Subject: Six-wheeled bomb disposal robot, 25 a year

Hello,

I run the equipment office of a national police bomb-disposal service. Our squads still walk up to suspect bags and gas bottles too often. We need a six-wheeled robot, driven by radio or along a cable, that goes instead. We plan to buy 25 a year.

It works in streets, stations and flats, in rain and dirt. It must pass a 750 mm doorway, have at least 70 mm under its belly and get over a 120 mm kerb. Walking pace is enough, say 2.5 km/h. A call-out lasts up to 5 hours, mostly standing and watching. Our chargers are 24 V. In the van it has 2.1 m of floor, and the ramp allows 230 kg with everything mounted.

It must hold 41 kg at 1 m ahead of its front tyres, pick things up from the floor, and reach 2 m up to a shelf or window. The claw should open to 220 mm. Nothing may drop or roll away if the power fails.

It also carries two of our recoilless disruptors, with 38 mm bodies and 2.1 kg each. The operator must be able to aim them while the claw is holding something, and must see both the claw and the barrels. Anyone standing beside the robot must be able to stop every drive and block firing with one press.

Our own workshops do the repairs with ordinary tools, and a squad can't be without its robot for weeks. Wearing parts should be things that any industrial supplier stocks.

We're aiming at a build cost of 40,000 euros each, without the disruptors. Please tell us where that pinches.

Regards,
Head of equipment

# The design

**What the jobs ask**

The payload sets the arm: 41 kg is 402 N, held 1 m ahead of the front tyres. The doorway sets the width, and the van's 2.1 m sets the length with the arm lying down. For the drive I count 205 kg, the vehicle with all its equipment. At 25 a year no mould or casting die pays, so I cut, weld, turn and mill, and buy whatever industry already makes.

**Steering within a doorway's width**

Steered wheels lose on width. A 330 x 122 tyre at 30° lock sweeps 135 mm either side of its centre, so the 550 mm track would need 820 mm. Fixed wheels, steered by skidding, stay within 674.

Skidding costs torque. With friction at 0.6 and the outer axles carrying two thirds of the weight, a side needs 0.6 x 1,341 N x 0.375 / 0.55 x 0.165 = 90 N·m. One 750 W motor a side gives 2.4 N·m x 30 x 2 x 0.72 = 103 N·m at the axle, and 150 at its peak. With 41 kg on board the turn asks about 108, so that is short-time work.

Six hub motors would each need nearly a whole side's torque when one wheel hangs on a kerb. They also cost more than two motors and six chains, so the price aim decides for chain. The 08B-1 chain sees 150 N·m / 0.061 m = 2.5 kN at most, against about 18 kN breaking load.

The axle chains run outside the hull, which keeps their openings and grease out of it but leaves them in the dirt. Free-rolling idlers beside the tyres cover the gaps between them, so that a kerb's edge can't lodge there. Each idler's post is an eccentric with an acetal roller, and half a turn lifts the roller 26 mm to tighten the chain.

**A hull round two batteries**

Two 12 V 55 Ah lead batteries, 229 mm wide, settle the hull's width of 270. Its sides, floor and ends are 6 mm aluminium 5052, laser-cut and welded, which keeps weight off the ramp. The deck and lid sit on foam gaskets, and each axle runs behind a lip seal.

The batteries stand under the front lid, where they lift out once the arm is up. Further back they would balance the load better, but the motors, deck and arm are there. That costs tipping margin at full stretch.

**Reaching out and up from one short vehicle**

A single telescopic boom hinged on the deck is simpler. Pointing straight up from 0.35 m with 1.57 m of boom, it ends at 1.92 m and misses the shelf. So the arm has two links. A 650 mm back arm is hinged behind the hull and lies forward over it; the front arm hinges at its end.

The claw boom telescopes by 505 mm. A fixed boom of the full length would make the parked robot 2.3 m long, where this one is 1.82. There is no turret, since the vehicle itself turns to aim.

The disruptors ride on a second telescopic boom, 227 mm to the left of the claw's. Sharing the claw's boom would tie their aim to whatever the claw holds.

**What each joint has to hold**

Gearboxes on the pivots would need over 1,000 N·m at the shoulder. Pairs of bought 8,000 N linear actuators do it with plain pins, and their screws lock themselves.

- Shoulder: the payload asks 402 N x 2.2 m = 885 N·m, and the arm adds an estimated 500. The jacks give 16,000 N x 0.152 m = 2,430.
- Elbow: this is the tight one. The payload asks 402 x 1.573 = 633 N·m, and booms, claw and disruptors add an estimated 220. The jacks give 16,000 x 0.059 = 944 with the elbow at its straightest, and more as it bends.
- Extension: at full stretch the sliding tube presses on nut and bush with 4.2 kN in all. At friction 0.15 that drags 630 N, and with the boom raised the payload's weight adds up to 330 N. The screw gives 1,500 N.
- Second boom: an estimated 0.9 kN on its liner drags 180 N at friction 0.2, and its weight adds about 80, of 500 N.
- Wrist: 402 x 0.163 = 66 N·m, against 12 x 27 x 0.42 = 136 from a planetary motor and a self-locking worm.
- Jaws: 1,500 N on a 41 mm lever, shared by two jaws, gives 180 N at tips 172 mm out.
- Disruptor tilt: 4.2 kg even 100 mm out of balance asks 4 N·m of 10.
- Camera tilt: an estimated 2 kg at 100 mm asks 2 N·m of 10.
- Camera pan: with the boom steep, an estimated 3 kg at 50 mm asks 1.5 N·m of 3.5.

**Thin booms, checked where they are weakest**

The sliding tube is 30 x 4 in 42CrMo4. At the boom's nose it bends under 402 N x 0.816 m = 328 N·m, which is 174 MPa. Its keyway lies on the side, near the neutral axis. The fixed boom is 40 x 3 in S355. At the front cross tube it sees 523 N·m from the payload, and about 200 MPa with the claw's own weight. That leaves a factor of about 1.8 on yield. The weld there is a notch, so its life under repeated lifts must still be worked out.

The back arm is a lattice of 25 mm square tube with laser-cut plates, sawn and welded. Pivot holes are reamed after welding, because heat pulls them out of line.

**A claw that carries rather than pinches**

Two 180 N tips can't hold 402 N by friction. Heavy things therefore lie on the two lower fingers, with 201 N each, or hang from the strap. With the load 110 mm ahead of the jaws' pivot, the steel tang inside each tip, 5 x 12 mm, sees 201 N x 70 mm / 120 mm³ = 117 MPa. The nylon tips and the second boom's liner are printed from powder, since their shapes would otherwise need moulds.

**Seeing, wiring and stopping**

The main camera pans and tilts above the elbow and looks along both booms. Two smaller ones look forward on either side of the second boom, and one looks to the rear. There are no encoders; the operator drives by eye, which also saves cost.

Cables run outside the arm with keyed plugs and free loops at the joints, and coiled cords feed the moving booms. The disruptors' firing line runs on its own. Two stop buttons in series break the coil of the main contactor, which feeds every drive and the firing unit. One stands to the left of the back arm. From the right one would have to reach 0.49 m across wheels and arm to press it, so the other stands on the right side of the guard rail.

A swapped lead at the decoder board or the four identical bridge boards could open the claw instead of panning the camera. Their plugs therefore differ in the number of poles, or have coding pins in different places, and each fits only its own socket. A spare board gets the coding pins of the one it replaces.

**Building and mending it**

The hull is welded first. Motors follow, then each axle with its bearings as a cartridge screwed on from outside, then chains and wheels. After the batteries and the loaded deck come the back arm, lid, front arm, wrist, disruptor mount and camera head. A workshop can change the front and middle axles without opening the hull; for the rear ones the deck comes off, since their inner sprockets sit inside. One ring pin fastens the wrist to its boom. Bearings, chains, seals, wheels and actuators are bought.

**Check against the request**

- Doorway 750 mm: met, 674 over the tyres.
- Van floor 2.1 m: met, 1.82 with the jaws closed.
- 230 kg: met on paper. The basic vehicle is 181 kg, and about 205 with everything mounted; to be weighed.
- 70 mm under the belly: met, 80. Kerb of 120 mm: to be tested.
- 2.5 km/h: met, 3.1 at 50 rpm.
- 5 hours on 24 V: to be tested. The batteries allow at most 11 A on average. The 24 V chargers suit the pair in series, but their current must be checked against the socket's 15 A fuse.
- 41 kg at 1 m: the joints hold it, with the elbow at 402 x 1.41 + 220 = 787 of 944 N·m. At full stretch, 1.16 m, it needs 853, too close on an estimated arm weight; the arm must be weighed and the lift tested. Tipping is estimated at about 43 kg at full stretch with the disruptors drawn in, so there it holds on level ground only; to be tested. At 1 m, measured from the front axle, that becomes 43 x 1.33 / 1.165 = 49, so the manual keeps 41 kg within 1 m; the slope this allows must be worked out and tested.
- 2 m up: met, the wrist reaches 2.23, though at 2 m the claw points at least 7° upward. Floor: met; with the shoulder 30° up, the elbow 46° down and the claw boom fully out, the wrist is 172 mm above it, and the claw reaches the rest.
- Claw 220 mm: met, about 257 at the tips.
- Power failure: self-locking screws and worms hold the arm, and spring brakes the wheels; to be tested under load.
- Disruptors aimed with a full claw: met up and down, by their own tilt; to aim sideways the whole robot turns, claw included; will that do for the squads? With 41 kg at full stretch they must stay drawn in, or the robot tips; at 1 m they can go out, since an estimated 8 kg x 0.505 / 1.165 takes only 3.5 kg off the 49; to be tested. Claw and barrels both in view: to be tested.
- Stop: met from both sides, by two buttons in the contactor circuit.
- Radio or cable: the robot has a receiver, a video radio and a tether socket; the operator's console and the tether are still to be chosen, then tried with it.
- Rain and dirt: to be tested. If grit wears the open axle chains too fast, they need guards, which aren't drawn yet.
- Workshop repair: partly met. Bearings, chains and seals are stock sizes, but the four jacks are built to length, so the workshop must keep spares. Hand tools do for most repairs, but pressed bearings need a bench press.
- 40,000 euros: not costed. Chain drive, cut-and-welded structure, bought actuators and driving by eye serve it. I expect it to pinch at the jacks, gear motors and hand welding; these must be quoted first.

Weak spots remain. With the back arm low, only the operator keeps the boom off the hull. That stays open: before release, shoulder and elbow need angle sensors that stop the boom in time, and the model has none. Panned far back, the camera looks up by about 38° instead of 60°.

To do next:

1. Weigh and tip-test the robot, work out the slope it may stand on with 41 kg and the life of the boom's weld, and do the other tests and checks named above; release waits for all of them.
2. Get the buyer's answer on aiming sideways; release waits for this, since a no would ask for a swivel drive under the disruptors' mount, which the model doesn't have.
3. Add the angle sensors at shoulder and elbow, and choose the console and the tether; release waits for these.
4. Get the quotes; release needn't wait.

design.py (build123d, millimetres) builds the pieces and their assembly, and ends with product, the parts list, where each made piece names the folder of its shop programs. Its other words: bodies: what moves as one, the first standing still; joins: how the copies of a body hold; joints: a tree, each at 0 in the pose drawn; stops: copies that meet at the end of a range; loops: pins that close a linkage; couples: gears, screws, belts and cables; rolls: how it runs on the floor; cables: drawn only; order: each copy with the way it comes from, and how far; show: about six seconds of the product at work; along: threaded on before the wire is fixed; yearly: how many are made in a year; spec: the ratings, loads, sizes and flows of such a product; drives: what moves each axis; tools: tool points with their payload; unit: two parts of one bought reducer or screw. Part 1 of 6:

FILE: design.py
"""Six-wheeled bomb disposal robot: hull, chain drive, folding arm, claw, disruptor mount and camera head."""
import math

from build123d import *


# Sizes are in each link's own frame: x forward, y to the robot's left, z up.
X, Y, Z = Vector(1, 0, 0), Vector(0, 1, 0), Vector(0, 0, 1)
PITCH = {3: 0.5, 4: 0.7, 5: 0.8, 6: 1, 8: 1.25, 10: 1.5, 12: 1.75, 16: 1.5, 22: 1.5, 24: 1.5, 25: 1.5}
CLEAR = {3: 3.4, 4: 4.5, 5: 5.5, 6: 6.6, 8: 9, 10: 11, 12: 13}
HEXAGON = {4: (7, 2.8, 3.2), 5: (8, 3.5, 4.7), 6: (10, 4, 5.2), 8: (13, 5.3, 6.8), 10: (16, 6.4, 8.4), 12: (18, 7.5, 10.8)}  # flats, head, nut
WASHER = {6: (6.4, 12, 1.6), 8: (8.4, 16, 1.6), 10: (10.5, 20, 2), 12: (13, 24, 2.5)}  # ISO 7089: bore, outside, thickness
SHOULDER_SCREWS = {8: (6, 11, 13, 5.5), 10: (8, 13, 16, 7), 12: (10, 16, 18, 8), 16: (12, 18, 24, 10)}  # thread, stud, head, its height
CLINCH = {4: (5.4, 0.9, 7.9, 2), 8: (10.5, 2.2, 12.7, 5.5), 10: (14, 2.2, 17.4, 7.5)}  # self-clinching nuts: hole, shank, outside, height
PANEL_THREAD = 13  # threaded length of switches and sockets
TIE_W = 3.6  # width of the cable ties
RUN = 0.05  # taken off a shaft that turns or slides in its bore
TIGHT = 0.02  # interference of a pressed ring or bush
SNUG = 0.01  # added to a shaft that a ball bearing is pressed onto, ISO 286 k5
WELD_GAP = 0.3  # added to a hole that a tube is welded into

# Hull
PLATE = 6
TAIL_X, NOSE_X, BREAK_X = -460, 497, 208
HULL_HALF, FLOOR_Z, HULL_TOP, NOSE_TOP, SLOPE = 135, 80, 350, 261.5, 17
WALL_Y = HULL_HALF - PLATE
FRAME_T, FRAME_FRONT, FRAME_WINDOW, LEDGE_Y = 12, 62, (-430, -106, 107), 118
BULKHEAD_X, BULKHEAD_Z, BULKHEAD_WAY = 30, 232, 314
GASKET_T, SEAL_GAP, DECK_STOP_D = 3, 2, 14  # closed-cell EPDM, squeezed by a third
DECK_Z = HULL_TOP + SEAL_GAP
DECK_TOP, DECK_FRONT = DECK_Z + PLATE, 36
DECK_SCREWS = [(x, s * LEDGE_Y) for x in (-405, -320, -230, -140, 20) for s in (-1, 1)]
DECK_CABLE_X, DECK_WAY, BULKHEAD_SLOT, TRIM = -404, (27, 19), (40, 32), 1.5  # cable ways: half length and width; their edge trim
LID_T, LID_REAR, LID_LIP_Z, LID_SCREW_X, LID_TAB, LID_SCREW_Z = 2, 38, 245, 50, 160, 252
NOSE_STUDS = [(s * 77, z) for s in (-1, 1) for z in (140, 173)]
PANEL_SCREWS = [(61, z) for z in (122, 177, 232)]
CONTACTOR_AT, FUSE_AT, UNIT_HOLES = (-5, 205), (-5, 135), 40  # on the power panel
TAIL_PORTS, PORT_HOLE = [(-65, 228), (0, 228), (65, 228), (95, 185)], 22.3  # arming key, tether socket, key switch, charging socket
ISOLATOR_AT, ISOLATOR_NECK, ISOLATOR_HOLES = (0, 160), 40, [(x, y) for x in (-24, 24) for y in (-24, 24)]
JACK_GLAND_AT = (-42, 315)
BATTERY, BATTERY_X, STRAPS_X, TRAY_T, STRAP_T, STRAP_SCREW = (138, 229, 208), (107, 245), (77, 275), 3, 2, 18
TRAY_GAP, TRAY_FOAM = 4, 6  # foam round the batteries takes up their tolerance
BATTERY_Z = FLOOR_Z + PLATE + TRAY_T
BATTERY_TOP = BATTERY_Z + BATTERY[2]
POLE_Y, POLE_BOOT = 85, (24, 18)
BOX_X, BOX_HALF, BOX_H, BOX_T = (-420, -112), 128, 52, 2
BOX_SCREWS = [(x, s * 72) for x in (-436, -96) for s in (-1, 1)]
BOX_PLUG, GLAND_AT, STOP_GLAND_AT = (-247, 29), (-346, 29), (-305, 29)
SENDER_AT, SENDER_HOLES = (-335, -104), 22
BOX_SIDE_SCREWS, BOX_TOP_SCREWS = [(-195, 13), (-171, 13)], [(-225, -110), (-138, -110)]  # they hold cable tie mounts
BOARD, BOARD_HOLES, STANDOFF = (100, 70, 1.6), [(x, y) for x in (-45, 45) for y in (-30, 30)], 8
BRIDGES_AT, DECODER_AT = [(x, y) for x in (-340, -225) for y in (-75, 75)], (-340, 0)
SUPPLY_PLUG, MOTOR_PLUG, SIGNAL_PLUG, LINK_PLUG, CONTROLLER_PLUG = (-42, 0), (42, 0), (-14, 0), (-42, 18), (-42, -18)  # on the boards
BRIDGE_PLUGS = [(x, y) for x in (-20, 10) for y in (-29, 29)]
STOP_PLUG, CENTRE_PLUG = (31, -29), (42, -19)
CONVERTER_AT, VIDEO_AT, CONTROLLERS_X = (-225, 0), (-140, 0), (-320, -180)
ARM_FUSES_AT, FIRING_AT, MODULE_EARS = (-146, -77), (-146, 77), (30, 25)
MODULE_HOLES = [(x, y + step) for pair, ear in zip(((CONVERTER_AT, VIDEO_AT), (ARM_FUSES_AT, FIRING_AT)), MODULE_EARS) for x, y in pair for step in (-ear, ear)]
CONTROLLER_HOLES = [(x, y) for x in (-57, 57) for y in (-41, 41)]
CONTROLLER_Z = DECK_Z - 35  # their underside
REST_T, REST_SCREWS = 25, (-85, -30)
RAIL_D, RAIL_WALL, RAIL_STAND, RAIL_BOLTS = 20, 3, 5, (211, 237)
RAIL_X, RAIL_FOOT_Y, RAIL_Y, RAIL_Z, RAIL_REAR = NOSE_X + RAIL_STAND + RAIL_D / 2, 110, 270, 362, (-536, 432)
RAIL_HALF = [(RAIL_X, RAIL_FOOT_Y, 185, 0), (RAIL_X, RAIL_FOOT_Y, 277, 35), (RAIL_X, RAIL_Y, RAIL_Z, 90),
             (-290, RAIL_Y, RAIL_Z, 90), (RAIL_REAR[0], RAIL_Y, RAIL_REAR[1], 90)]  # corners and bend radii
RAIL_PATH = [(x, -y, z, r) for x, y, z, r in RAIL_HALF] + RAIL_HALF[::-1]
RAIL_KINK, RAIL_TIE = RAIL_HALF[3][::2], 20
STAY_Y, STAY_T, RAIL_HOLE_D = 85, 6, 7
RAIL_HOLES = [(RAIL_X, s * RAIL_FOOT_Y, z) for s in (-1, 1) for z in RAIL_BOLTS] + [(RAIL_REAR[0], s * STAY_Y, RAIL_REAR[1]) for s in (-1, 1)]

# Running gear; places along an axle count outward from the hull's middle
TYRE_D, TYRE_W, LUGS, TRACK, RIM_D, FLANGE_D, WHEEL_HUB = 330, 122, 13, 550, 152, 178, (-40, 32)
AXLE_Z, AXLE_D, VALVE_AT, VALVE_WAY = TYRE_D / 2, 25, (-62, 0, 11), Z.rotate(Axis.Y, 35)
CHAIN_PITCH, ROLLER, TOOTH_W, SPROCKET_L, SET_SCREW_Z = 12.7, 8.51, 7.2, 19, 14.5  # ISO 606, 08B-1
AXLE_TEETH, DRIVE_TEETH, PINION_TEETH, AXLE_LINKS, DRIVE_LINKS = 39, 30, 15, 98, 44
AXLE_PITCH = (AXLE_LINKS - AXLE_TEETH) / 2 * CHAIN_PITCH
AXLES_X = (-AXLE_PITCH, 0, AXLE_PITCH)
KEY_ANGLES = (90 + 180 / AXLE_TEETH, 90, 90 - 180 / AXLE_TEETH)
B6205, B6004, B7201, B6804 = (25, 52, 15), (20, 42, 12), (12, 32, 10), (20, 32, 7)  # ISO 15: bore, outside, width
BEARINGS_Y, SEAL, HOUSING_D, HOUSING_FLANGE, HOUSING_PCD = (65, 112), (30, 52, 7), 62, (106, 8), 82
HOUSING_FACE = HULL_HALF + HOUSING_FLANGE[1]
COLLAR_Y, AXLE_IN, DRIVE_AXLE_IN, DRIVE_SPROCKET_Y = (127, 144), 60, 35, 41
WHEEL_Y = (TRACK / 2 + WHEEL_HUB[0], TRACK / 2 + WHEEL_HUB[1])
AXLE_KEYWAY, AXLE_KEY_FLOOR = (8, 15.8), 8.5  # DIN 6885: width, and floors in hub and shaft from the axis
AXLE_KEYS, DRIVE_KEY, CAP_T = [(163, 36), (268, 50)], (50, 25), 12  # middle and length
MOTOR_REACH, MOTOR_ANGLE, MOTOR_HOLES, MOTOR_FACE_Y = 133.1, 34, [(x, z) for x in (-26.5, 26.5) for z in (-26.5, 26.5)], 64
MOTOR_AT = (AXLES_X[0] + MOTOR_REACH * math.cos(math.radians(MOTOR_ANGLE)), AXLE_Z + MOTOR_REACH * math.sin(math.radians(MOTOR_ANGLE)))
MOTOR_D, MOTOR_AXIS = 90, (45, 83)  # over the output shaft, and from the hull's middle
IDLER_D, IDLER_GROOVES, IDLER_Z, IDLER_POST, IDLERS_X = 260, 36, 210, 43, (-AXLE_PITCH / 2, AXLE_PITCH / 2)
IDLER_AXLE, IDLER_HEAD, IDLER_STUD, IDLER_BORE = (20, 35), (30, 6), 14, 10.5
TENSIONER_D, ECCENTRIC_D, ECCENTRIC_L, THROW = 82, 56, 40, 13  # half a turn of an idler's post lifts its roller 26 under the chain

# Jacks of shoulder and elbow
JACK_SHUT, JACK_STROKE, JACK_TUBE, JACK_ROD, JACK_END, JACK_EYE, JACK_PIN = 320, 240, 40, 25, 295, 19, 12
JACK_Y, JACK_BOX_FRONT, JACK_TAIL, LUG_T, LUG_REACH = 40, 135, 20, 5, 35
LUGS_Y = (JACK_Y - 10 - LUG_T, JACK_Y + 10)  # inner faces of the plates beside each eye
PIN_HALF = LUGS_Y[1] + LUG_T
WORM_BOX, PANCAKE_D, PANCAKE_RISE, PANCAKE_BACK = (66, 50, 72), 84, 28, 27
ELBOW_LEAD_ANGLE, ELBOW_LEAD_Y = 75, 42  # where the lead enters the motor's can: up from the jack's axis, and left of it
ANCHOR_X, ANCHOR_HALF = (-56, 31), 93
ANCHOR, ANCHOR_T, ANCHOR_SCREWS = (-17, 400), 8, [(x, s * 80) for x in (-42, 17) for s in (-1, 1)]

# Back arm, from the shoulder
SHOULDER, BACK_LENGTH, BACK_ANGLE, SHOULDER_RANGE = (-490, 426), 650, 7, 68
PIVOT_D, BUSH, SLEEVE = 20, (20, 25, 25, 30, 2.5), (35, 5)  # bush: bore, outside, length, flange, its thickness
CHORD, CHORD_WALL, CHORD_Y, CHORD_END = 25, 2, 107.5, 672
ARM_IN, ARM_OUT, CHEEK_T, END_PLAY = CHORD_Y - CHORD / 2, CHORD_Y + CHORD / 2, 5, 0.5
SHOULDER_HALF = ARM_OUT + 0.5  # the faced ends of the sleeve stand clear of the chords
BRACKET_IN = SHOULDER_HALF + BUSH[4] + END_PLAY
BRACKET_OUT, BRACKET_Z = BRACKET_IN + PLATE, (258, 385)
BRACKET_BOLT_Z, STAY_Z, VENT_Z = 276, 320, 315
BRACKET_BOLTS = [(s * STAY_Y, z) for s in (-1, 1) for z in (BRACKET_BOLT_Z, STAY_Z)]
BRACKET_BEND, TIE_FRONT, TIE_IN, TIE_SCREWS = 8, -430, 93, [(-442, 102), (-442, 120)]  # the bracket's ties to the top frame
POST_X, POST_TOP = 387.5, 135
STRUT, BRACE = (13, 106, 30), (8, 54, 630)  # slope, height at the post, x of the thin end
SHOULDER_JACK, SHOULDER_LUG_ANGLE, ELBOW_JACK, ELBOW_LUG_ANGLE = (185, 72), 120, (376, 27), 120
BRIDGE_TOP, BRIDGE_T, BRIDGE_W, WHIP = 143, 3, 60, (375, 800)
BRIDGE_SCREW_Z, RIVET_HOLE, RIVET_HEAD, RIVET_THREAD = 106, 7, 0.6, (-6.4, 5.5)
BRIDGE_FRONT = POST_X + CHORD / 2 + RIVET_HEAD + BRIDGE_T
BRIDGE_LEFT, STOP_AT = 178, (371, 156)  # the left stop button, in reach from beside the robot
STOP_RAIL_X, STOP_REACH, STOP_PLATE_T, STOP_SCREW = -187, 30, 4, 20  # the right one, on a plate on the guard rail
REEL_D, REEL_Z, REEL_T, REEL_HUB, REEL_PCD, REEL_KNOB = 178, 120, 3, (40, 42.6), 27, 74
REEL_Y, REEL_BOSS_D, REEL_BORE = ARM_OUT + 18, 18, 12.2
REEL_TIE_HOLES, REEL_WIRE_HOLE = 146, (22, 33)
WAVE_WASHER, SHIM = (12.8, 15.6, 0.2, 0.9), (12.1, 18, 0.5)  # bore, outside, thickness, fitted height; the washer presses with 20 N
MAST_Y, MAST_LEAN, MAST_POST, MAST_SPRING, MAST_ROD = 14, 5, 84, 108, 284
JUNCTION_BOLT = (612, -45)
BACK_BOX, BACK_BOX_AT, JUNCTION_HOLES = (44, 84, 30), (373, 52), (-25, 25)
REAR_PLUGS, ELBOW_PLUGS_Y, SMALL_PLUGS_Y, SIDE_PLUGS_Z = {-28: 16, -4: 16, 24: 24}, (-30, 24), (-35, -12), (-8, -22)  # the first by y and diameter
FRONT_BOX, FRONT_BOX_X, FRONT_BOX_BOLT = (130, 47.9, 30), 165, (7, -14)
FRONT_PLUGS, STRAIGHT_PLUGS = [(21 * (k - 2.5), y) for y in (-11, 11) for k in range(6)], (2, 3)  # the others are angled outward
PLUG_D, PLUG_DROP, PLUG_NOSE, REAR_PLUG_L, SMALL_PLUG = 15, 24, 16, 26, (-14, 12)
SHELF_Y, SHELF_T, YOKE_SHEET, REAR_CAMERA_AT, REAR_CAMERA = -73, 6, 4, (-388, -58, 630), (72, 72, 70)
RADIO_AT, RADIO, RADIO_LEAN, RADIO_POST, RADIO_POSTS = (-432, 472), (88, 34, 160), 9, 25, [(-492, 390), (-486, 355)]
RADIO_PLATE_T, RADIO_SCREWS = 4, [(5, -10), (5, 50)]
STUB_AT = (-5, -14, RADIO[2] / 2)

# Front arm, from the elbow
FRONT_ANGLE, ELBOW_RANGE, STROKE = 13, 88, 505
ELBOW_HALF = ARM_IN - CHEEK_T - END_PLAY - BUSH[4]
BOOM_Y, BOOM_Z, BOOM, BOOM_X, BOOM_FLANGE_T = -55, 44, (40, 3), (-116, 610), 6
HEAD_SCREWS = [(-15, -27), (15, 27)]
NOSE_L, NOSE_SPIGOT, NOSE_BUSH = 147, 20, (30, 38, 30, 46, 4)
SLIDE, SLIDE_X, LEAD_SCREW, LEAD, NUT_L, NUT_THREAD = (30, 4), (85, 868), 16, 4, 40, 24
NUT_D = 33.5  # clears the welds' draw in a boom of cold-drawn tube, EN 10305-1, bore within 0.15
BOOM_KEY_X, BOOM_KEY, BOOM_KEY_HEAD, BOOM_KEY_SCREWS = 685, (8, 50), (13, 76, 5), (-32, 32)  # keeps the slide tube from rolling
SLIDE_KEYWAY_L = STROKE + BOOM_KEY[1] + 4
SLIDE_KEY_FLOOR, NOSE_FLAT = 12.6, 21.5  # from the boom's axis
GUIDE_Z, GUIDE, GUIDE_END, GUIDE_ROD, GUIDE_ROD_WALL, GUIDE_ROD_X = 48, (32, 3.5), 645, 20, 2, 40
GUIDE_BUSH = (GUIDE_ROD, 26, 25, 32, 3)
GUIDE_SEAT, GUIDE_FLOAT = 95, 1  # depth of the inner bush, and the rod's side play in the yoke
YOKE_X, YOKE_T = BOOM_X[1] + NOSE_L + NOSE_BUSH[4], 15
GUIDE_ROD_END = YOKE_X + YOKE_T + 7
CROSS, CROSS_WALL, CROSSES_X, TIE_X = 30, 3, (85, 256), 338
FRAME_TOP = GUIDE_Z + CROSS / 2
ROD_PIN = (292, -49)
LEFT_Y, LEFT_TUBE, LEFT_X, LEFT_BAR, LEFT_BAR_X, LINER = 172, 32, (-125, 542), 25, (-95, 725), (125, 3)
LEFT_JACK_AT, LEFT_JACK_L, TAB_T = (-112, 198, 15), 682, 8
LEFT_EYES = [GUIDE_Z - side / 2 - TAB_T - LEFT_JACK_AT[2] for side in (LEFT_TUBE, LEFT_BAR)]  # undersides of its tabs, over its axis
LAMP_AT, LAMP_OFFSET, LAMP_PLATE_T, RING_AT = (425, -14), 32, 3, (600, -104, 40)
AIM_BOLTS, AIM_X, AIM_Y, AIM_H, AIM_CAMERA_AT, THIN = (45, 78), (322, 425), (28, 140), 66, (385, 100), 1.5
CRUSH_SLEEVE = 10  # keeps the aiming hood's bolts from squeezing the tube
SMALL_CAMERA, SMALL_CAMERA_HOLES = (60, 44, 44), (-20, 20)
VISOR_AT, VISOR_ANGLE, VISOR_W, VISOR_T = (212, 118), 12, 52, 2
TUBE_TIES_X, BAR_TIE_X, BOOM_CABLE = (276, 528), 673, 6

# Camera head
PAN_AT, SADDLE_TOP, SADDLE_T, SADDLE_W, SADDLE_BOLT_Y = (10, 72), 100, 3, 54, 44
PAN_HOLES, PAN_FOOT, PAN_BLOCK_H, SPINDLE_TOP, PAN_MOTOR_H = [(x, y) for x in (-21, 33) for y in (-15, 15)], 12, 27, 38, 33
TWIN_BOX, TWIN_HOLES, TWIN_SHAFT = (70, 36, 44), [(x, y) for x in (-16, 16) for y in (-10, 10)], (12, 36)
HOOD_ANGLE, HOOD_X, HOOD_HALF, HOOD_Z, HOOD_CHIN = 4, (-143, 172), 90, (-27, 84), (117, 32)
HOOD_SCREWS, HOOD_TRAY_T, MASK_X = [(x, -3) for x in (-103, -22, 59)], 3, 100
TILT_BLOCK_Y, TILT_BLOCK_T, TILT_BLOCK_HOLES = 28, 12, (-12, 12)
TILT_X, TILT_PLATE_T, TILT_RANGE = -68, 5, (-7, 60)  # the axis lies near the tail of the hood, which so clears the arm when it looks up
HOOD_FLOOR = HOOD_Z[0] + HOOD_TRAY_T
LENS_AT, ZOOM_SCREWS, MASK_SCREWS = (-7, 3), [(55, -7), (85, -7)], [(88, -60), (88, 60)]
MASK_TOP, HOOD_TOP_SCREWS, MASK_MOUNT_AT = HOOD_Z[1] - 2 * THIN, [(113, -71), (113, 71)], (73, -8)
SPOT_X, SPOT_HALF, SPOT_H, SPOT_SCREWS, SPOT_LEAD = (76, 153), 40, 68, [(95, 0), (135, 0)], (85, 20)

# Wrist, from its axis on the boom
WRIST_X, WRIST_R, WRIST_Y, WRIST_REAR, WRIST_RANGE = 905, 37, (-21, 28), -69, (-46, 45)
WORM_MODULE, WORM_RATIO, WORM_D, WHEEL_FACE = 2, 27, 22, 16  # 2430 N and 220 MPa on one hardened tooth with 41 kg in the claw
WORM_Z, WHEEL_ROOM, SOCKET_END, RING_PIN_X = -(WORM_MODULE * WORM_RATIO + WORM_D) / 2, 59, SLIDE_X[1] - WRIST_X, -53
WORM_BEARINGS_X, WRIST_BEARINGS_Y, WRIST_MOTOR_X, WRIST_MOTOR, MOTOR_WALL = (-30, 27), (-22, 10), -38, (36, 90), 4
WORM_CAP, WORM_CAP_T, WORM_CAP_PCD, WORM_CAP_RECESS = 40, 4, 41, (25, 1)  # the recess clears the bearing's inner ring
WRIST_KEYS, WRIST_KEYWAY, WRIST_KEY_FLOOR = [(0, 18), (43, 25)], (6, 12.8), 6.5  # DIN 6885: middle and length
COVER_T, COVER_R, COVER_ANGLES, WRIST_MOTOR_PCD = 6, 33, (-25, 15, 55, 90, 125, 160, -155), 25
WRIST_SEAL, STUB_SEAL = (26, 34, 4), (8, 15, 3)  # shaft, bore, width
STOP_PIN, STOP_DRILL, STOP_R, STOP_DEPTH, LOBE_ANGLE, LOBE_W = (10, 26), 9.75, 29, 17, 130, 16  # a lobe on the claw's hub meets a dowel at each end of the range

# Claw, from the jaw axis
CLAW_AT, DRUM_R, DRUM_HALF, DRUM_SEAM = (53, 75, 16), 35, 31, 16
FINGER_T, JAW_PIVOT_D, LOWER_Y, UPPER_Y, JAW_RANGE = 5, 10, 32, 37.5, (-5, 43)
CROSS_BAR, GRIP_BAR, CROSS_BAR_D, GRIP_BAR_D, TIP_ROOT = (-12, 50), (11, 110), 12, 25, 40
TANG = [(TIP_ROOT, 123), (110, 123, 1), (110, 126, 1), (80, 135, 20), (TIP_ROOT, 135)]  # the steel inside each tip
CLAW_HUB_R, CLAW_HUB_FACE, CLAW_SCREW_Y, DRUM_SCREWS = 19, 46, 21, [(x, z) for x in (-14, 14) for z in (-24, 24)]
JAW_MOTOR, JAW_MOTOR_PCD, JAW_WALL, CHANNEL_HALF, CHANNEL_END = (32, 93), 26, (-76, -66), 17, 29
JAW_SCREW, JAW_SCREW_LEAD, JAW_NUT, JAW_NUT_FLANGE = 10, 2, (16, 20), 4.3  # 1500 N on a lever of 41 at least
CROSSHEAD_L, CROSSHEAD_FACE, TONGUE = 30, 13, (12, 8)  # the crosshead and the upper link stand out behind the wrist
LINK_L, LINK_BOW, LINK_W, LINK_WAIST, LINK_PIN, LINK_PIN_Z, FORK = 122, 8, 18, 12, 8, 27, 6
FORK_FLOOR = LINK_PIN_Z - LINK_W / 2 - 1.5
STRAP_W, WEBBING, STRAP_TAILS, PLUG_AT, PLUG_L = 30, 2, (225, 95), (838, -92, 76), 134

# Disruptor mount, from its axis
MOUNT_X, MOUNT_ANGLE, MOUNT_RANGE, BARREL_Y, BARREL_D = 830, 4, (-135, 135), 57, 38
MOUNT_Z = GUIDE_Z - LEFT_BAR / 2 + TWIN_BOX[2] / 2
CLAMP, CLAMP_CAP, CLAMP_GAP, CLAMP_SCREWS = (38, 62, 40), 24, 1, [(-25, 0), (25, 0)]
POSTS = [(x, y) for x in (-32, -4) for y in (-10, 10)]
SPLICE, SPLICE_AT = (2, 6, 16), (16, 72)  # the crimp splice in each lead: bore, outside, length; y and z of its near end
LASER_X, LASER_RISE, LASER_D, LASER_RING_L, STAGGER = 150, 43, 25, 40, 10


# ---------------------------------------------------------------- sketches and features

def polar(radius, angle, centre=(0, 0)):
    return (centre[0] + radius * math.cos(math.radians(angle)), centre[1] + radius * math.sin(math.radians(angle)))


def bolt_circle(diameter, count, start=45, centre=(0, 0)):
    return [polar(diameter / 2, start + 360 * k / count, centre) for k in range(count)]


def swung(point, angle, centre=(0, 0)):
    """A point turned about the origin, then moved to centre."""
    return polar(math.hypot(*point), math.degrees(math.atan2(point[1], point[0])) + angle, centre)


def aim(at, along, across=None):
    """The place at a point whose z runs along a direction, and whose x runs across."""
    return Location(Plane(origin=at, z_dir=along, x_dir=across))


def rounded_path(corners, radii, closed):
    """Lines from corner to corner, with an arc at each corner that has a radius."""
    stops = []
    for k, (corner, radius) in enumerate(zip(corners, radii)):
        if not radius:
            stops.append([corner])
            continue
        back, on = (corners[k - 1] - corner).normalized(), (corners[(k + 1) % len(corners)] - corner).normalized()
        half = math.acos(back.dot(on)) / 2
        crown = corner + (back + on).normalized() * (radius / math.sin(half) - radius)
        stops.append([corner + back * (radius / math.tan(half)), crown, corner + on * (radius / math.tan(half))])
    edges = [Edge.make_three_point_arc(*stop) for stop in stops if len(stop) == 3]
    edges += [Edge.make_line(a[-1], b[0]) for a, b in zip(stops, stops[1:] + stops[:closed]) if (a[-1] - b[0]).length > 1e-6]
    return Wire.combine(edges)[0]


def outline(*corners, on=Plane.XY):
    """A face from its corners: (x, y), or (x, y, radius)."""
    face = Face(rounded_path([Vector(c[0], c[1]) for c in corners], [c[2] if len(c) > 2 else 0 for c in corners], True))
    return on * (face if face.normal_at().Z > 0 else -face)


def around(*circles, on=Plane.XY):
    """The face inside a string laid anticlockwise round (x, y, radius) circles; it passes outside one of negative radius."""
    runs, edges = [], []
    for (x0, y0, r0), (x1, y1, r1) in zip(circles, circles[1:] + circles[:1]):
        normal = math.degrees(math.atan2(y1 - y0, x1 - x0) - math.acos((r0 - r1) / math.hypot(x1 - x0, y1 - y0)))
        runs.append(normal)
        edges.append(Edge.make_line(polar(r0, normal, (x0, y0)), polar(r1, normal, (x1, y1))))
    for k, (x, y, r) in enumerate(circles):
        sweep_angle = (runs[k] - runs[k - 1]) % math.copysign(360, r)
        if r:
            edges.append(Edge.make_three_point_arc(*(polar(r, runs[k - 1] + sweep_angle * f, (x, y)) for f in (0, 0.5, 1))))
    face = Face(Wire.combine(edges)[0])
    return on * (face if face.normal_at().Z > 0 else -face)


def folded(corners, thickness, radius, on=Plane.XY):
    """The edge view of bent sheet: the metal lies left of the line through the corners, and radius is the inside one."""
    line = [Vector(*c) for c in corners]
    lefts = [Z.cross((b - a).normalized()) for a, b in zip(line, line[1:])]
    near, far = [], []
    for point, before, after in zip(line, lefts[:1] + lefts, lefts + lefts[-1:]):
        turn = before.cross(after).Z
        other = point + (before + after) * (thickness / (1 + before.dot(after)))
        near.append((point.X, point.Y, (abs(turn) > 1e-6) * (radius + thickness * (turn > 0))))
        far.append((other.X, other.Y, (abs(turn) > 1e-6) * (radius + thickness * (turn < 0))))
    return outline(*near, *far[::-1], on=on)


def block(xs, ys, zs, mode=Mode.ADD):
    with Locations(tuple(sum(span) / 2 for span in (xs, ys, zs))):
        Box(*(abs(span[1] - span[0]) for span in (xs, ys, zs)), mode=mode)


def boss(diameter, length, *starts, along=Z, mode=Mode.ADD):
    with Locations(*[aim(start, along) for start in starts or [(0, 0, 0)]]):
        Cylinder(diameter / 2, length, align=(Align.CENTER, Align.CENTER, Align.MIN), mode=mode)


def drill(diameter, *starts, along=Z, depth=None):
    """Holes right through, or flat-bottomed ones of a depth."""
    back = 0 if depth else 1000
    boss(diameter, depth or 2000, *[Vector(start) - along * back for start in starts or [(0, 0, 0)]], along=along, mode=Mode.SUBTRACT)


def cone_cut(diameter, depth, starts, along):
    with Locations(*[aim(start, along) for start in starts]):
        Cone(diameter / 2, 0, depth, align=(Align.CENTER, Align.CENTER, Align.MIN), mode=Mode.SUBTRACT)


def tap(size, depth, *starts, along=Z):
    """Blind tapped holes; the tapping drill runs two pitches further."""
    core, drilled = round(size - PITCH[size], 1), depth + 2 * PITCH[size]
    drill(size, *starts, along=along, depth=depth)
    drill(core, *starts, along=along, depth=drilled)
    cone_cut(core, 0.3 * core, [Vector(start) + along * drilled for start in starts], along)


def countersink(size, *starts, along=Z, depth=None):
    """Holes for ISO 10642 screws."""
    drill(CLEAR[size], *starts, along=along, depth=depth)
    cone_cut(2.24 * size, 1.12 * size, starts, along)


def turned(*corners, at=Location(), mode=Mode.ADD):
    """A half section of (radius, z) corners, revolved."""
    revolve(at * outline(*corners, on=Plane.XZ), Axis.Z.located(at), mode=mode)


def hexagon(flats, z0, z1, mode=Mode.ADD):
    extrude(outline(*bolt_circle(flats / math.cos(math.pi / 6), 6, 0), on=Plane.XY.offset(z0)), z1 - z0, mode=mode)


def square_tube(side, wall, z0, z1):
    with BuildSketch(Plane.XY.offset(z0)) as section:
        RectangleRounded(side, side, wall)
        Rectangle(side - 2 * wall, side - 2 * wall, mode=Mode.SUBTRACT)
    extrude(section.sketch, z1 - z0)


def round_tube(size, z0, z1):
    boss(size[0], z1 - z0, (0, 0, z0))
    drill(size[0] - 2 * size[1])


def pad(xs, ys, radius, on=Plane.XY):
    return outline((xs[0], ys[0], radius), (xs[1], ys[0], radius), (xs[1], ys[1], radius), (xs[0], ys[1], radius), on=on)


def slot(a, b, width, on=Plane.XY):
    return around((*a, width / 2), (*b, width / 2), on=on)


def key_seat(middle, length, width, floor):
    extrude(slot(*[(0, middle + step) for step in both((length - width) / 2)], width, Plane.YZ.offset(floor)), width, mode=Mode.SUBTRACT)


def cut_through(*faces):
    for face in faces:
        extrude(face, 1000, both=True, mode=Mode.SUBTRACT)


def trim_to(face):
    extrude(face, 1000, both=True, mode=Mode.INTERSECT)


def both(half):
    return (-half, half)


def pitch_radius(teeth):
    return CHAIN_PITCH / 2 / math.sin(math.pi / teeth)


def link_pin(closing):
    """Where a link's pin on the crosshead stands when each jaw has closed by an angle."""
    x, z = swung(CROSS_BAR, -closing)
    return (x - math.sqrt(LINK_L ** 2 - (z - LINK_PIN_Z) ** 2), LINK_PIN_Z)


def chain_pins(teeth, other, centres, links, gap_angle):
    """The pins of a chain, clockwise from a sprocket at the origin that has a tooth gap at gap_angle."""
    r1, r2 = pitch_radius(teeth), pitch_radius(other)
    top = 90 - math.degrees(math.asin((r1 - r2) / centres))
    wrap = other * top / 180
    run = (links - wrap - teeth * (1 - top / 180)) / 2
    pins = []
    for s in [(k + (top - gap_angle) * teeth / 360) % links for k in range(links)]:
        if s < run:
            pins.append(polar(s * CHAIN_PITCH, top - 90, polar(r1, top)))
        elif s < run + wrap:
            pins.append(polar(r2, top - (s - run) * 360 / other, (centres, 0)))
        elif s < 2 * run + wrap:
            pins.append(polar((s - run - wrap) * CHAIN_PITCH, -top - 90, polar(r2, -top, (centres, 0))))
        else:
            pins.append(polar(r1, -top - (s - 2 * run - wrap) * 360 / teeth))
    return pins


AXLE_PINS = chain_pins(AXLE_TEETH, AXLE_TEETH, AXLE_PITCH, AXLE_LINKS, KEY_ANGLES[1])
DRIVE_PINS = chain_pins(DRIVE_TEETH, PINION_TEETH, MOTOR_REACH, DRIVE_LINKS, KEY_ANGLES[0] - MOTOR_ANGLE)
PINION_ANGLE = MOTOR_ANGLE + 72 + math.degrees(math.atan2(max(DRIVE_PINS)[1], max(DRIVE_PINS)[0] - MOTOR_REACH))
SHOULDER_TUBE, ELBOW_TUBE = polar(LUG_REACH, SHOULDER_LUG_ANGLE, SHOULDER_JACK), polar(LUG_REACH, ELBOW_LUG_ANGLE, ELBOW_JACK)
SHELF_X, SHELF_TOP = polar(SLEEVE[0] / 2, -90, swung(SHOULDER_TUBE, BACK_ANGLE, SHOULDER))
CROSSHEAD_ENDS = [link_pin(angle)[0] for angle in JAW_RANGE]
STOP_PINS = [polar(STOP_R, LOBE_ANGLE + FRONT_ANGLE + end + s * math.degrees(math.asin((LOBE_W + STOP_PIN[0]) / 2 / STOP_R)))
             for s, end in zip(both(1), WRIST_RANGE)]


# ---------------------------------------------------------------- hull

def make_hull_side():
    front = NOSE_X - PLATE
    with BuildPart() as side:
        extrude(outline((TAIL_X + PLATE, FLOOR_Z), (front, FLOOR_Z), (front, HULL_TOP - (front - BREAK_X) * math.tan(math.radians(SLOPE))),
                        (BREAK_X, HULL_TOP), (TAIL_X + PLATE, HULL_TOP)), PLATE)
        drill(HOUSING_D + 0.4, *[(x, AXLE_Z) for x in AXLES_X])
        drill(CLINCH[8][0], *[hole for x in AXLES_X for hole in bolt_circle(HOUSING_PCD, 4, centre=(x, AXLE_Z))])
        drill(CLINCH[10][0], *[(x, IDLER_Z) for x in IDLERS_X])
        drill(CLEAR[6], *[(x, BATTERY_TOP + STRAP_SCREW) for x in STRAPS_X])
        for hole in [swung(hole, 0, MOTOR_AT) for hole in MOTOR_HOLES]:  # the motor slides to tighten its chain
            cut_through(slot(polar(-3, MOTOR_ANGLE, hole), polar(3, MOTOR_ANGLE, hole), CLEAR[8]))
    return side.part


def make_hull_floor():
    with BuildPart() as floor:
        block((TAIL_X + PLATE, NOSE_X - PLATE), both(WALL_Y), (0, PLATE))
    return floor.part


def make_nose_plate():
    with BuildPart() as nose:
        block(both(HULL_HALF), (FLOOR_Z, NOSE_TOP), (0, PLATE))
        drill(6, *NOSE_STUDS)  # tapped, so that the studs stand fast when their wing nuts come off
        drill(CLEAR[6], *PANEL_SCREWS, *[(y, z) for y in both(RAIL_FOOT_Y) for z in RAIL_BOLTS])
        drill(4, (0, LID_SCREW_Z))
    return nose.part


def make_tail_plate():
    with BuildPart() as tail:
        block(both(HULL_HALF), (FLOOR_Z, HULL_TOP), (0, PLATE))
        drill(CLEAR[10], *BRACKET_BOLTS)
        drill(16.3, (0, VENT_Z))
        drill(PORT_HOLE, *TAIL_PORTS)  # IEC 60947-5-1 panel holes
        drill(25.3, JACK_GLAND_AT)
        drill(ISOLATOR_NECK + 0.4, ISOLATOR_AT)
        drill(CLEAR[5], *[swung(hole, 0, ISOLATOR_AT) for hole in ISOLATOR_HOLES])
    return tail.part


def frame_window():
    rear, front, half = FRAME_WINDOW
    return outline((rear, -half, 50), (front, -half, 10), (front, half, 10), (rear, half, 50))


def deck_notches(front):
    """Room for the bracket's ties and the anchor, which sit on the bare frame and stay when the deck comes off."""
    return [pad((ANCHOR_X[0] - 1, front), both(ANCHOR_HALF + 1), 5), *[pad((TAIL_X - 20, TIE_FRONT + 1), (s * (TIE_IN - 1), s * 2 * HULL_HALF), 4) for s in both(1)]]


def make_top_frame():
    with BuildPart() as frame:
        block((TAIL_X + PLATE, FRAME_FRONT), both(WALL_Y), (0, FRAME_T))
        cut_through(frame_window())
        drill(8, *DECK_SCREWS, *ANCHOR_SCREWS, *[(x, s * y) for s in both(1) for x, y in TIE_SCREWS])
        drill(6, *[(LID_SCREW_X, y) for y in both(LEDGE_Y)])
    return frame.part


def make_bulkhead():
    with BuildPart() as bulkhead:
        block(both(WALL_Y), (BULKHEAD_Z, HULL_TOP - FRAME_T), (0, PLATE))
        cut_through(slot(*[(y, BULKHEAD_WAY) for y in both(BULKHEAD_SLOT[0])], BULKHEAD_SLOT[1]))
    return bulkhead.part


def make_lid_tab():
    with BuildPart() as tab:
        block(both(15), both(WALL_Y - LEDGE_Y), (0, FRAME_T))
        drill(6)
    return tab.part


def make_battery_tray():
    half_x, half_y, relief = BATTERY[0] + TRAY_T + TRAY_GAP, BATTERY[1] / 2 + TRAY_T + TRAY_GAP, 3 * TRAY_T
    with BuildPart() as tray:
        for half, width, plane in ((half_x, half_y, Plane.XZ), (half_y, half_x, Plane.YZ)):
            extrude(folded([(-half, 22), (-half, 0), (half, 0), (half, 22)], TRAY_T, 4, plane), width - relief, both=True)
    return tray.part


def make_tray_lining():
    half_x, half_y = BATTERY[0] + TRAY_GAP, BATTERY[1] / 2 + TRAY_GAP
    with BuildPart() as lining:
        block(both(half_x), both(half_y), (0, 10))
        cut_through(pad(both(half_x - TRAY_FOAM), both(half_y - TRAY_FOAM), 4))
    return lining.part


def make_battery_strap():
    with BuildPart() as strap:
        extrude(folded([(-WALL_Y, 27), (-WALL_Y, 0), (WALL_Y, 0), (WALL_Y, 27)], STRAP_T, STRAP_T, Plane.YZ), 14, both=True)
        cut_through(slot((0, STRAP_SCREW - 2), (0, STRAP_SCREW + 2), CLEAR[6], Plane.XZ))  # set down on the battery
    return strap.part


def make_power_panel():
    with BuildPart() as panel:
        extrude(pad((-58, 70), (108, 246), 4), PLATE)
        drill(6, *PANEL_SCREWS)
        drill(4, *[(y + step, z) for y, z in (CONTACTOR_AT, FUSE_AT) for step in both(UNIT_HOLES)])
    return panel.part


def make_deck():
    with BuildPart() as deck:
        extrude(pad((TAIL_X, DECK_FRONT), both(HULL_HALF), 3), PLATE)
        drill(CLEAR[8], *DECK_SCREWS)
        drill(6, *BOX_SCREWS)
        drill(3, *[swung(hole, 0, at) for at in [*BRIDGES_AT, DECODER_AT] for hole in BOARD_HOLES])
        drill(4, *MODULE_HOLES)
        drill(CLEAR[4], *[(middle + x, y) for middle in CONTROLLERS_X for x, y in CONTROLLER_HOLES])
        countersink(6, *[(x, y, 0) for x in REST_SCREWS for y in both(CHORD_Y)])
        cut_through(slot(*[(DECK_CABLE_X, y) for y in both(DECK_WAY[0])], DECK_WAY[1]), *deck_notches(DECK_FRONT + 20))
    return deck.part


def make_deck_gasket():
    with BuildPart() as gasket:
        block((TAIL_X, BREAK_X), both(HULL_HALF), (0, GASKET_T))
        cut_through(frame_window(), pad((FRAME_FRONT, BREAK_X + 20), both(WALL_Y - 2), 3), *deck_notches(ANCHOR_X[1] + 1))
        drill(DECK_STOP_D + 0.5, *DECK_SCREWS)
        drill(CLEAR[8], *[(LID_SCREW_X, y) for y in both(LEDGE_Y)])
    return gasket.part


def make_lid_seal():
    with BuildPart() as seal:
        block((0, 295), (WALL_Y - 2, HULL_HALF), (0, GASKET_T))
        extrude(pad((LID_TAB - 15, LID_TAB + 15), (FRAME_WINDOW[2], HULL_HALF - 1), 2), GASKET_T)
        drill(CLEAR[8], (LID_TAB, LEDGE_Y))
    return seal.part


def make_nose_seal():
    with BuildPart() as seal:
        block(both(HULL_HALF), (LID_LIP_Z, NOSE_TOP), (0, GASKET_T))
        drill(5, (0, LID_SCREW_Z))
    return seal.part


def make_lid():
    lip, lean = NOSE_X + SEAL_GAP, math.radians(SLOPE)
    crease = BREAK_X + SEAL_GAP * math.tan(lean / 2)
    tab_x, tab_z = polar(LID_TAB, -SLOPE, (BREAK_X, HULL_TOP))
    with BuildPart() as lid:
        extrude(folded([(LID_REAR, DECK_Z), (crease, DECK_Z), (lip, DECK_Z - (lip - crease) * math.tan(lean)), (lip, LID_LIP_Z)],
                       LID_T, LID_T, Plane.XZ), HULL_HALF, both=True)
        drill(7, *[(LID_SCREW_X, y) for y in both(LEDGE_Y)])
        drill(7, *[(tab_x, y, tab_z) for y in both(LEDGE_Y)], along=Z.rotate(Axis.Y, SLOPE))
        drill(5, (NOSE_X, 0, LID_SCREW_Z), along=X)
    return lid.part


def make_box_cover():
    """Its four corners are welded shut; they are drawn as folded."""
    (rear, front), corner = BOX_X, 2 * BOX_T + 0.5
    with BuildPart() as cover:
        extrude(folded([(front, SEAL_GAP), (front, BOX_H), (rear, BOX_H), (rear, SEAL_GAP)], BOX_T, BOX_T, Plane.XZ), BOX_HALF - corner, both=True)
        extrude(folded([(BOX_HALF, SEAL_GAP), (BOX_HALF, BOX_H), (-BOX_HALF, BOX_H), (-BOX_HALF, SEAL_GAP)], BOX_T, BOX_T,
                       Plane.YZ.offset((rear + front) / 2)), (front - rear) / 2 - corner, both=True)
        for s in both(1):
            block((rear + BOX_T + WELD_GAP, front - BOX_T - WELD_GAP), (s * BOX_HALF, s * (BOX_HALF - BOX_T)), (SEAL_GAP, BOX_H - corner))
        for xs in ((rear, rear + BOX_T), (front - BOX_T, front)):
            block(xs, both(BOX_HALF - BOX_T - WELD_GAP), (SEAL_GAP, BOX_H - corner))
        drill(24.3, (BOX_PLUG[0], -BOX_HALF, BOX_PLUG[1]), along=Y, depth=BOX_T)
        drill(16.3, (BOX_PLUG[0], BOX_HALF, BOX_PLUG[1]), along=-Y, depth=BOX_T)
        drill(CLEAR[4], *[(x, -BOX_HALF, z) for x, z in BOX_SIDE_SCREWS], along=Y, depth=BOX_T)
        drill(16.3, (GLAND_AT[0], 0, GLAND_AT[1]), along=Y)
        drill(16.3, (STOP_GLAND_AT[0], -BOX_HALF, STOP_GLAND_AT[1]), along=Y, depth=BOX_T)
        drill(8, SENDER_AT)
        drill(CLEAR[4], *BOX_TOP_SCREWS, *[(SENDER_AT[0] + x, SENDER_AT[1]) for x in both(SENDER_HOLES)])
    return cover.part


def make_box_foot():
    with BuildPart() as foot:
        extrude(outline((0, -90), (26, -90, 5), (26, 90, 5), (0, 90)), PLATE)
        drill(7, *[(x - BOX_X[1], y) for x, y in BOX_SCREWS[2:]])
    return foot.part


def make_box_gasket():
    with BuildPart() as gasket:
        block(BOX_X, both(BOX_HALF + 1), (0, GASKET_T))
        cut_through(pad((BOX_X[0] + 4, BOX_X[1] - 6), both(LEDGE_Y - 9.5), 3))
        drill(15, *DECK_SCREWS[:-2])
    return gasket.part


def make_arm_rest():
    under_chord = [swung((x, -CHORD / 2), BACK_ANGLE, SHOULDER) for x in (425, 390)]
    with BuildPart() as rest:
        extrude(outline((-102, DECK_TOP), (0, DECK_TOP), (0, DECK_TOP + 16, 15), (*under_chord[0], 4), (*under_chord[1], 4)), REST_T)
        tap(6, 16, *[(x, DECK_TOP, REST_T / 2) for x in REST_SCREWS], along=Y)
    return rest.part


def make_guard_rail():
    path = rounded_path([Vector(*corner[:3]) for corner in RAIL_PATH], [corner[3] for corner in RAIL_PATH], False)
    with BuildPart() as rail:
        with BuildSketch(Plane(RAIL_PATH[0][:3])):
            Circle(RAIL_D / 2)
            Circle(RAIL_D / 2 - RAIL_WALL, mode=Mode.SUBTRACT)
        sweep(path=path)
        drill(RAIL_HOLE_D, *RAIL_HOLES, along=X)
        drill(RAIL_HOLE_D, *[(STOP_RAIL_X + x, -RAIL_Y) for x in both(STOP_SCREW)])
    return rail.part


def make_stop_plate():
    with BuildPart() as plate:
        extrude(pad(both(30), (-RAIL_D / 2, STOP_REACH + 22), 5), STOP_PLATE_T)
        drill(CLEAR[6], *[(x, 0) for x in both(STOP_SCREW)])
        drill(PORT_HOLE, (0, STOP_REACH))  # IEC 60947-5-1 panel hole
    return plate.part


def make_rail_stay():
    foot, top = TAIL_X - PLATE - STAY_T, RAIL_REAR[0] + RAIL_D / 2
    with BuildPart() as stay:
        extrude(folded([(top, RAIL_REAR[1] + 12), (top, 400), (foot, 350), (foot, STAY_Z - 18)], STAY_T, STAY_T, Plane.XZ), 22, both=True)
        drill(CLEAR[10], (0, 0, STAY_Z), along=X)
        drill(6, (0, 0, RAIL_REAR[1]), along=X)
    return stay.part


def make_shoulder_bracket():
    rear, (low, high) = SHOULDER[0] - 30, BRACKET_Z
    with BuildPart() as bracket:
        extrude(folded([(rear, -BRACKET_OUT), (TAIL_X, -BRACKET_OUT), (TAIL_X, BRACKET_OUT), (rear, BRACKET_OUT)], PLATE, BRACKET_BEND,
                       Plane.XY.offset(low)), 200)
        trim_to(outline((TAIL_X - 22, low, 5), (TAIL_X + 5, low), (TAIL_X + 5, high), (TAIL_X - 14.5, high), (TAIL_X - 14.5, SHOULDER[1] + 23, 14),
                        (rear + 6, SHOULDER[1] + 23, 23), (rear + 6, 335, 20), on=Plane.XZ))
        drill(PIVOT_D, (SHOULDER[0], 0, SHOULDER[1]), along=Y)
        drill(CLEAR[10], *[(0, y, z) for y, z in BRACKET_BOLTS], along=X)
        drill(26, (0, 0, VENT_Z), along=X)
        drill(38, (0, -JACK_GLAND_AT[0], JACK_GLAND_AT[1]), along=X)
        drill(6, *[(x, -BRACKET_OUT, z) for x, z in RADIO_POSTS], along=Y, depth=PLATE)
    return bracket.part


def make_bracket_tie():
    """Wraps the bracket's bend, and leads the pull of the shoulder pin into the top frame."""
    with BuildPart() as tie:
        extrude(outline((TIE_FRONT, TIE_IN, 4), (TIE_FRONT, HULL_HALF, 4), (TAIL_X - 18, HULL_HALF, 2), (TAIL_X - 18, BRACKET_OUT),
                        (TAIL_X, BRACKET_OUT, BRACKET_BEND + PLATE), (TAIL_X, TIE_IN)), PLATE)
        drill(8.2, *TIE_SCREWS)
    return tie.part

def make_radio_plate():
    holes = [swung(hole, -RADIO_LEAN, RADIO_AT) for hole in RADIO_SCREWS]
    with BuildPart() as plate:
        extrude(around((*RADIO_POSTS[1], 14), (*holes[0], 14), (*holes[1], 14), (*RADIO_POSTS[0], 14)), RADIO_PLATE_T)
        drill(CLEAR[6], *RADIO_POSTS)
        drill(CLEAR[4], *holes)
    return plate.part


def make_anchor_foot():
    with BuildPart() as foot:
        extrude(pad(ANCHOR_X, both(ANCHOR_HALF), 5), ANCHOR_T)
        drill(CLEAR[8], *ANCHOR_SCREWS)
    return foot.part


def make_anchor_lug():
    with BuildPart() as lug:
        extrude(around((-48, HULL_TOP + ANCHOR_T, 0), (24, HULL_TOP + ANCHOR_T, 0), (*ANCHOR, 15)), LUG_T)
        drill(JACK_PIN, ANCHOR)
    return lug.part


def make_board():
    with BuildPart() as board:
        extrude(pad(both(BOARD[0] / 2), both(BOARD[1] / 2), 0), BOARD[2])
        drill(3.2, *BOARD_HOLES)
    return board.part


# ---------------------------------------------------------------- running gear

def make_bearing_housing():
    """With its bearings, seal and axle it is a cartridge, which goes into the hull from outside."""
    seat, body, flange, width = (B6205[1] - TIGHT) / 2, HOUSING_D / 2, HOUSING_FLANGE[0] / 2, B6205[2]
    inner, face = BEARINGS_Y[0], HOUSING_FACE
    with BuildPart() as housing:
        turned((seat + 0.5, inner), (body - 1, inner), (body, inner + 1), (body, HULL_HALF), (flange, HULL_HALF), (flange, face - 0.5),
               (flange - 0.5, face), (seat + 0.5, face), (seat, face - 1), (seat, BEARINGS_Y[1]),
               (seat - 3, BEARINGS_Y[1]), (seat - 3, inner + width), (seat, inner + width), (seat, inner + 0.5))  # seats for 6205 and seal
        countersink(8, *[(*hole, face) for hole in bolt_circle(HOUSING_PCD, 4)], along=-Z)
    return housing.part


def make_axle(inner=AXLE_IN, keys=AXLE_KEYS):
    r, seat, collar, outer, groove = AXLE_D / 2, (B6205[0] + SNUG) / 2, SEAL[0] / 2, WHEEL_Y[1] - 1, BEARINGS_Y[0]
    with BuildPart() as axle:
        turned((0, inner), (seat - 1, inner), (seat, inner + 1), (seat, groove - 1.3), (11.95, groove - 1.3), (11.95, groove), (seat, groove),  # DIN 471 groove
               (seat, COLLAR_Y[0]), (collar - 0.5, COLLAR_Y[0]), (collar, COLLAR_Y[0] + 1), (collar, COLLAR_Y[1]), (r, COLLAR_Y[1]),
               (r, outer - 1), (r - 1, outer), (0, outer))
        for middle, length in keys:  # DIN 6885 keyways
            key_seat(middle, length, AXLE_KEYWAY[0], AXLE_KEY_FLOOR)
        tap(10, 22, (0, 0, outer), along=-Z)
    return axle.part


def make_drive_axle():
    return make_axle(DRIVE_AXLE_IN, [DRIVE_KEY, *AXLE_KEYS])


def make_spacer(bore, outside, length):
    with BuildPart() as spacer:
        boss(outside, length)
        drill(bore)
        chamfer(spacer.edges().filter_by(GeomType.CIRCLE), 0.3)
    return spacer.part


def make_sprocket_spacer():
    with BuildPart() as spacer:
        add(make_spacer(AXLE_D + 0.2, 40, SPROCKET_L))
        block((0, AXLE_KEYWAY[1]), both(AXLE_KEYWAY[0] / 2), (0, SPROCKET_L), Mode.SUBTRACT)  # DIN 6885 keyway
    return spacer.part


def make_wheel_spacer():
    return make_spacer(AXLE_D + 0.2, 34, WHEEL_Y[0] - COLLAR_Y[1] - 2 * SPROCKET_L)


def make_axle_cap():
    with BuildPart() as cap:
        turned((0, 0), (19.5, 0), (20, 0.5), (20, CAP_T - 1.5), (18.5, CAP_T), (0, CAP_T))
        countersink(10, (0, 0, CAP_T), along=-Z)
    return cap.part


def make_idler_post():
    """An eccentric: the tensioner runs on its outside, and the idler's axle stands off its centre."""
    r = ECCENTRIC_D / 2
    with BuildPart() as post:
        turned((0, 0), (r - 1, 0), (r, 1), (r, ECCENTRIC_L), (r + 4, ECCENTRIC_L), (r + 4, IDLER_POST - 0.5), (r + 3.5, IDLER_POST), (0, IDLER_POST))
        drill(CLEAR[10], (THROW, 0))
        tap(16, IDLER_STUD + 3, (THROW, 0, IDLER_POST), along=-Z)
    return post.part


def make_idler_axle():
    """A spanner on its head turns the post; the bolt through its bore locks both to the hull."""
    (diameter, length), (flats, head) = IDLER_AXLE, IDLER_HEAD
    r = diameter / 2 - RUN
    with BuildPart() as axle:
        turned((0, -IDLER_STUD), (7, -IDLER_STUD), (8, 1 - IDLER_STUD), (8, 0), (r - 0.5, 0), (r, 0.5), (r, length), (0, length))
        hexagon(flats, length, length + head)
        drill(IDLER_BORE)
    return axle.part


def make_tensioner():
    return make_spacer(ECCENTRIC_D + 0.3, TENSIONER_D, ECCENTRIC_L - END_PLAY)


# ---------------------------------------------------------------- back arm

def make_sleeve(half):
    r, seat = SLEEVE[0] / 2, (BUSH[1] - TIGHT) / 2  # one bore for both bushes, which stop on their flanges
    end = [(seat, half - 0.5), (seat + 0.5, half), (r - 0.5, half), (r, half - 0.5)]
    with BuildPart() as sleeve:
        turned(*end, *[(x, -z) for x, z in end[::-1]])
    return sleeve.part


def make_shoulder_sleeve():
    return make_sleeve(SHOULDER_HALF)


def make_elbow_sleeve():
    return make_sleeve(ELBOW_HALF)


def stud_end(diameter, cheek, thread, stud):
    """The threaded end of a pin: its shoulder is flush with the cheek, and the thread runs out under the washer."""
    r, t = (diameter - RUN) / 2, thread / 2
    return [(r, cheek - 0.5), (r - 0.5, cheek), (t, cheek), (t, cheek + stud - 1), (t - 1, cheek + stud), (0, cheek + stud)]


def make_pin(diameter, half, thread, stud):
    end = stud_end(diameter, half, thread, stud)
    with BuildPart() as pin:
        turned(*end, *[(x, -z) for x, z in end[::-1]])
    return pin.part


def make_shoulder_pin():
    return make_pin(PIVOT_D, BRACKET_OUT, 12, 20)


def make_elbow_pin():
    return make_pin(PIVOT_D, ARM_OUT + CHEEK_T, 12, 26)


def make_jack_pin():
    under = LUGS_Y[0]
    with BuildPart() as pin:
        turned((0, under), ((JACK_PIN - RUN) / 2, under), *stud_end(JACK_PIN, PIN_HALF, 8, 12))
        hexagon(16, under - 3.5, under)
    return pin.part


def make_lower_chord():
    with BuildPart() as chord:
        square_tube(CHORD, CHORD_WALL, 13, CHORD_END)
        drill(SLEEVE[0], along=X)
        drill(PIVOT_D + 0.5, (0, 0, BACK_LENGTH), along=X)
    return chord.part


def make_chord_stub():
    with BuildPart() as stub:
        square_tube(CHORD, CHORD_WALL, 630, CHORD_END + 4)
    return stub.part


def make_post():
    with BuildPart() as post:
        square_tube(CHORD, CHORD_WALL, CHORD / 2, POST_TOP)
        drill(REEL_BOSS_D + 0.25, (0, 0, REEL_Z), along=Y)
        drill(RIVET_HOLE, (CHORD / 2, 0, BRIDGE_SCREW_Z), along=-X, depth=CHORD_WALL)
    return post.part


def raker_length(slope, _, end):
    return round((abs(end - POST_X) - CHORD / 2) / math.cos(math.radians(slope)))


def raker_axis(slope, height, _):
    return height - CHORD / 2 / math.cos(math.radians(slope))


def make_raker(slope, height, end):
    """A tube that slopes from the post down to the chord: mitred at one end, scarfed at the other."""
    drop = raker_axis(slope, height, end) - CHORD / 2
    with BuildPart() as raker:
        square_tube(CHORD, CHORD_WALL, -10, raker_length(slope, height, end))
        split(bisect_by=Plane((0, 0, 0), z_dir=Z.rotate(Axis.X, -slope)))
        up = Y.rotate(Axis.X, -slope)
        split(bisect_by=Plane(up * -drop, z_dir=up))
    return raker.part


def make_rear_strut():
    return make_raker(*STRUT)


def make_front_brace():
    return make_raker(*BRACE)


def make_web_plate():
    with BuildPart() as web:
        extrude(around((135, -2, 4), (390, -2, 4), (390, 96, 4), (*SHOULDER_TUBE, 25)), CHEEK_T)
        drill(SLEEVE[0] + WELD_GAP, SHOULDER_TUBE, ELBOW_TUBE)
        drill(22, SHOULDER_JACK)  # way to the jack pin's nut
        cut_through(around((215, 34, 16), (300, 46, 28)))
    return web.part


def make_jack_tube():
    with BuildPart() as tube:
        round_tube(SLEEVE, -ARM_IN, ARM_IN)
    return tube.part


def make_jack_lug():
    with BuildPart() as lug:
        extrude(around((0, 0, 14), (LUG_REACH, 0, 24)), LUG_T)
        drill(JACK_PIN)
        drill(SLEEVE[0] + WELD_GAP, (LUG_REACH, 0))
    return lug.part


def make_elbow_cheek():
    with BuildPart() as cheek:
        extrude(outline((590, -60, 6), (682, -42, 4), (670, 20, 4), (594, 22, 4)), CHEEK_T)
        drill(PIVOT_D, (BACK_LENGTH, 0))
        drill(CLEAR[8], JUNCTION_BOLT)
    return cheek.part


def make_mast_post():
    with BuildPart() as post:
        boss(16, MAST_POST - SLEEVE[0] / 2, (0, 0, SLEEVE[0] / 2))
        chamfer(post.edges().filter_by(GeomType.CIRCLE), 0.5)
        tap(10, 18, (0, 0, MAST_POST), along=-Z)
    return post.part


def make_mast_rod():
    with BuildPart() as rod:
        boss(18, MAST_ROD)
        tap(10, 18, (0, 0, 0))
        tap(6, 14, (0, 0, MAST_ROD), along=-Z)
    return rod.part


def make_camera_shelf():
    with BuildPart() as shelf:
        extrude(pad((REAR_CAMERA_AT[0] - 28, SHELF_X + 10), (SHELF_Y - 13, SHELF_Y + 13), 3), SHELF_T)
        drill(5, *[(REAR_CAMERA_AT[0] + x, SHELF_Y) for x in both(7)])
    return shelf.part


def make_camera_yoke():
    half, rise = REAR_CAMERA[1] / 2 + YOKE_SHEET, REAR_CAMERA_AT[2] - SHELF_TOP
    with BuildPart() as yoke:
        extrude(folded([(-half, rise + 12), (-half, 0), (-3, 0)], YOKE_SHEET, YOKE_SHEET, Plane.YZ), 40, both=True)
        trim_to(outline((-20, -1), (20, -1), (20, 20), (36, rise - 35, 5), (10, rise + 10, 5), (-10, rise + 10, 5), (-36, rise - 35, 5), (-20, 20), on=Plane.XZ))
        drill(CLEAR[5], (0, 0, rise), (0, 0, rise - 25), along=Y)
        drill(CLEAR[5], *[(x, SHELF_Y - REAR_CAMERA_AT[1]) for x in both(7)])
    return yoke.part


def make_aerial_bridge():
    front = BRIDGE_FRONT
    with BuildPart() as bridge:
        extrude(folded([(front, 97), (front, BRIDGE_TOP), (front - BRIDGE_W, BRIDGE_TOP)], BRIDGE_T, 4, Plane.XZ.offset(-BRIDGE_LEFT)), BRIDGE_LEFT + ARM_OUT)
        drill(CLEAR[5], *[(front, y, BRIDGE_SCREW_Z) for y in both(CHORD_Y)], along=-X, depth=BRIDGE_T)
        drill(CLEAR[8], (WHIP[0], 0))
        drill(PORT_HOLE, STOP_AT)  # IEC 60947-5-1 panel hole
        drill(CLEAR[4], *[(BACK_BOX_AT[0], BACK_BOX_AT[1] + y) for y in JUNCTION_HOLES])
    return bridge.part
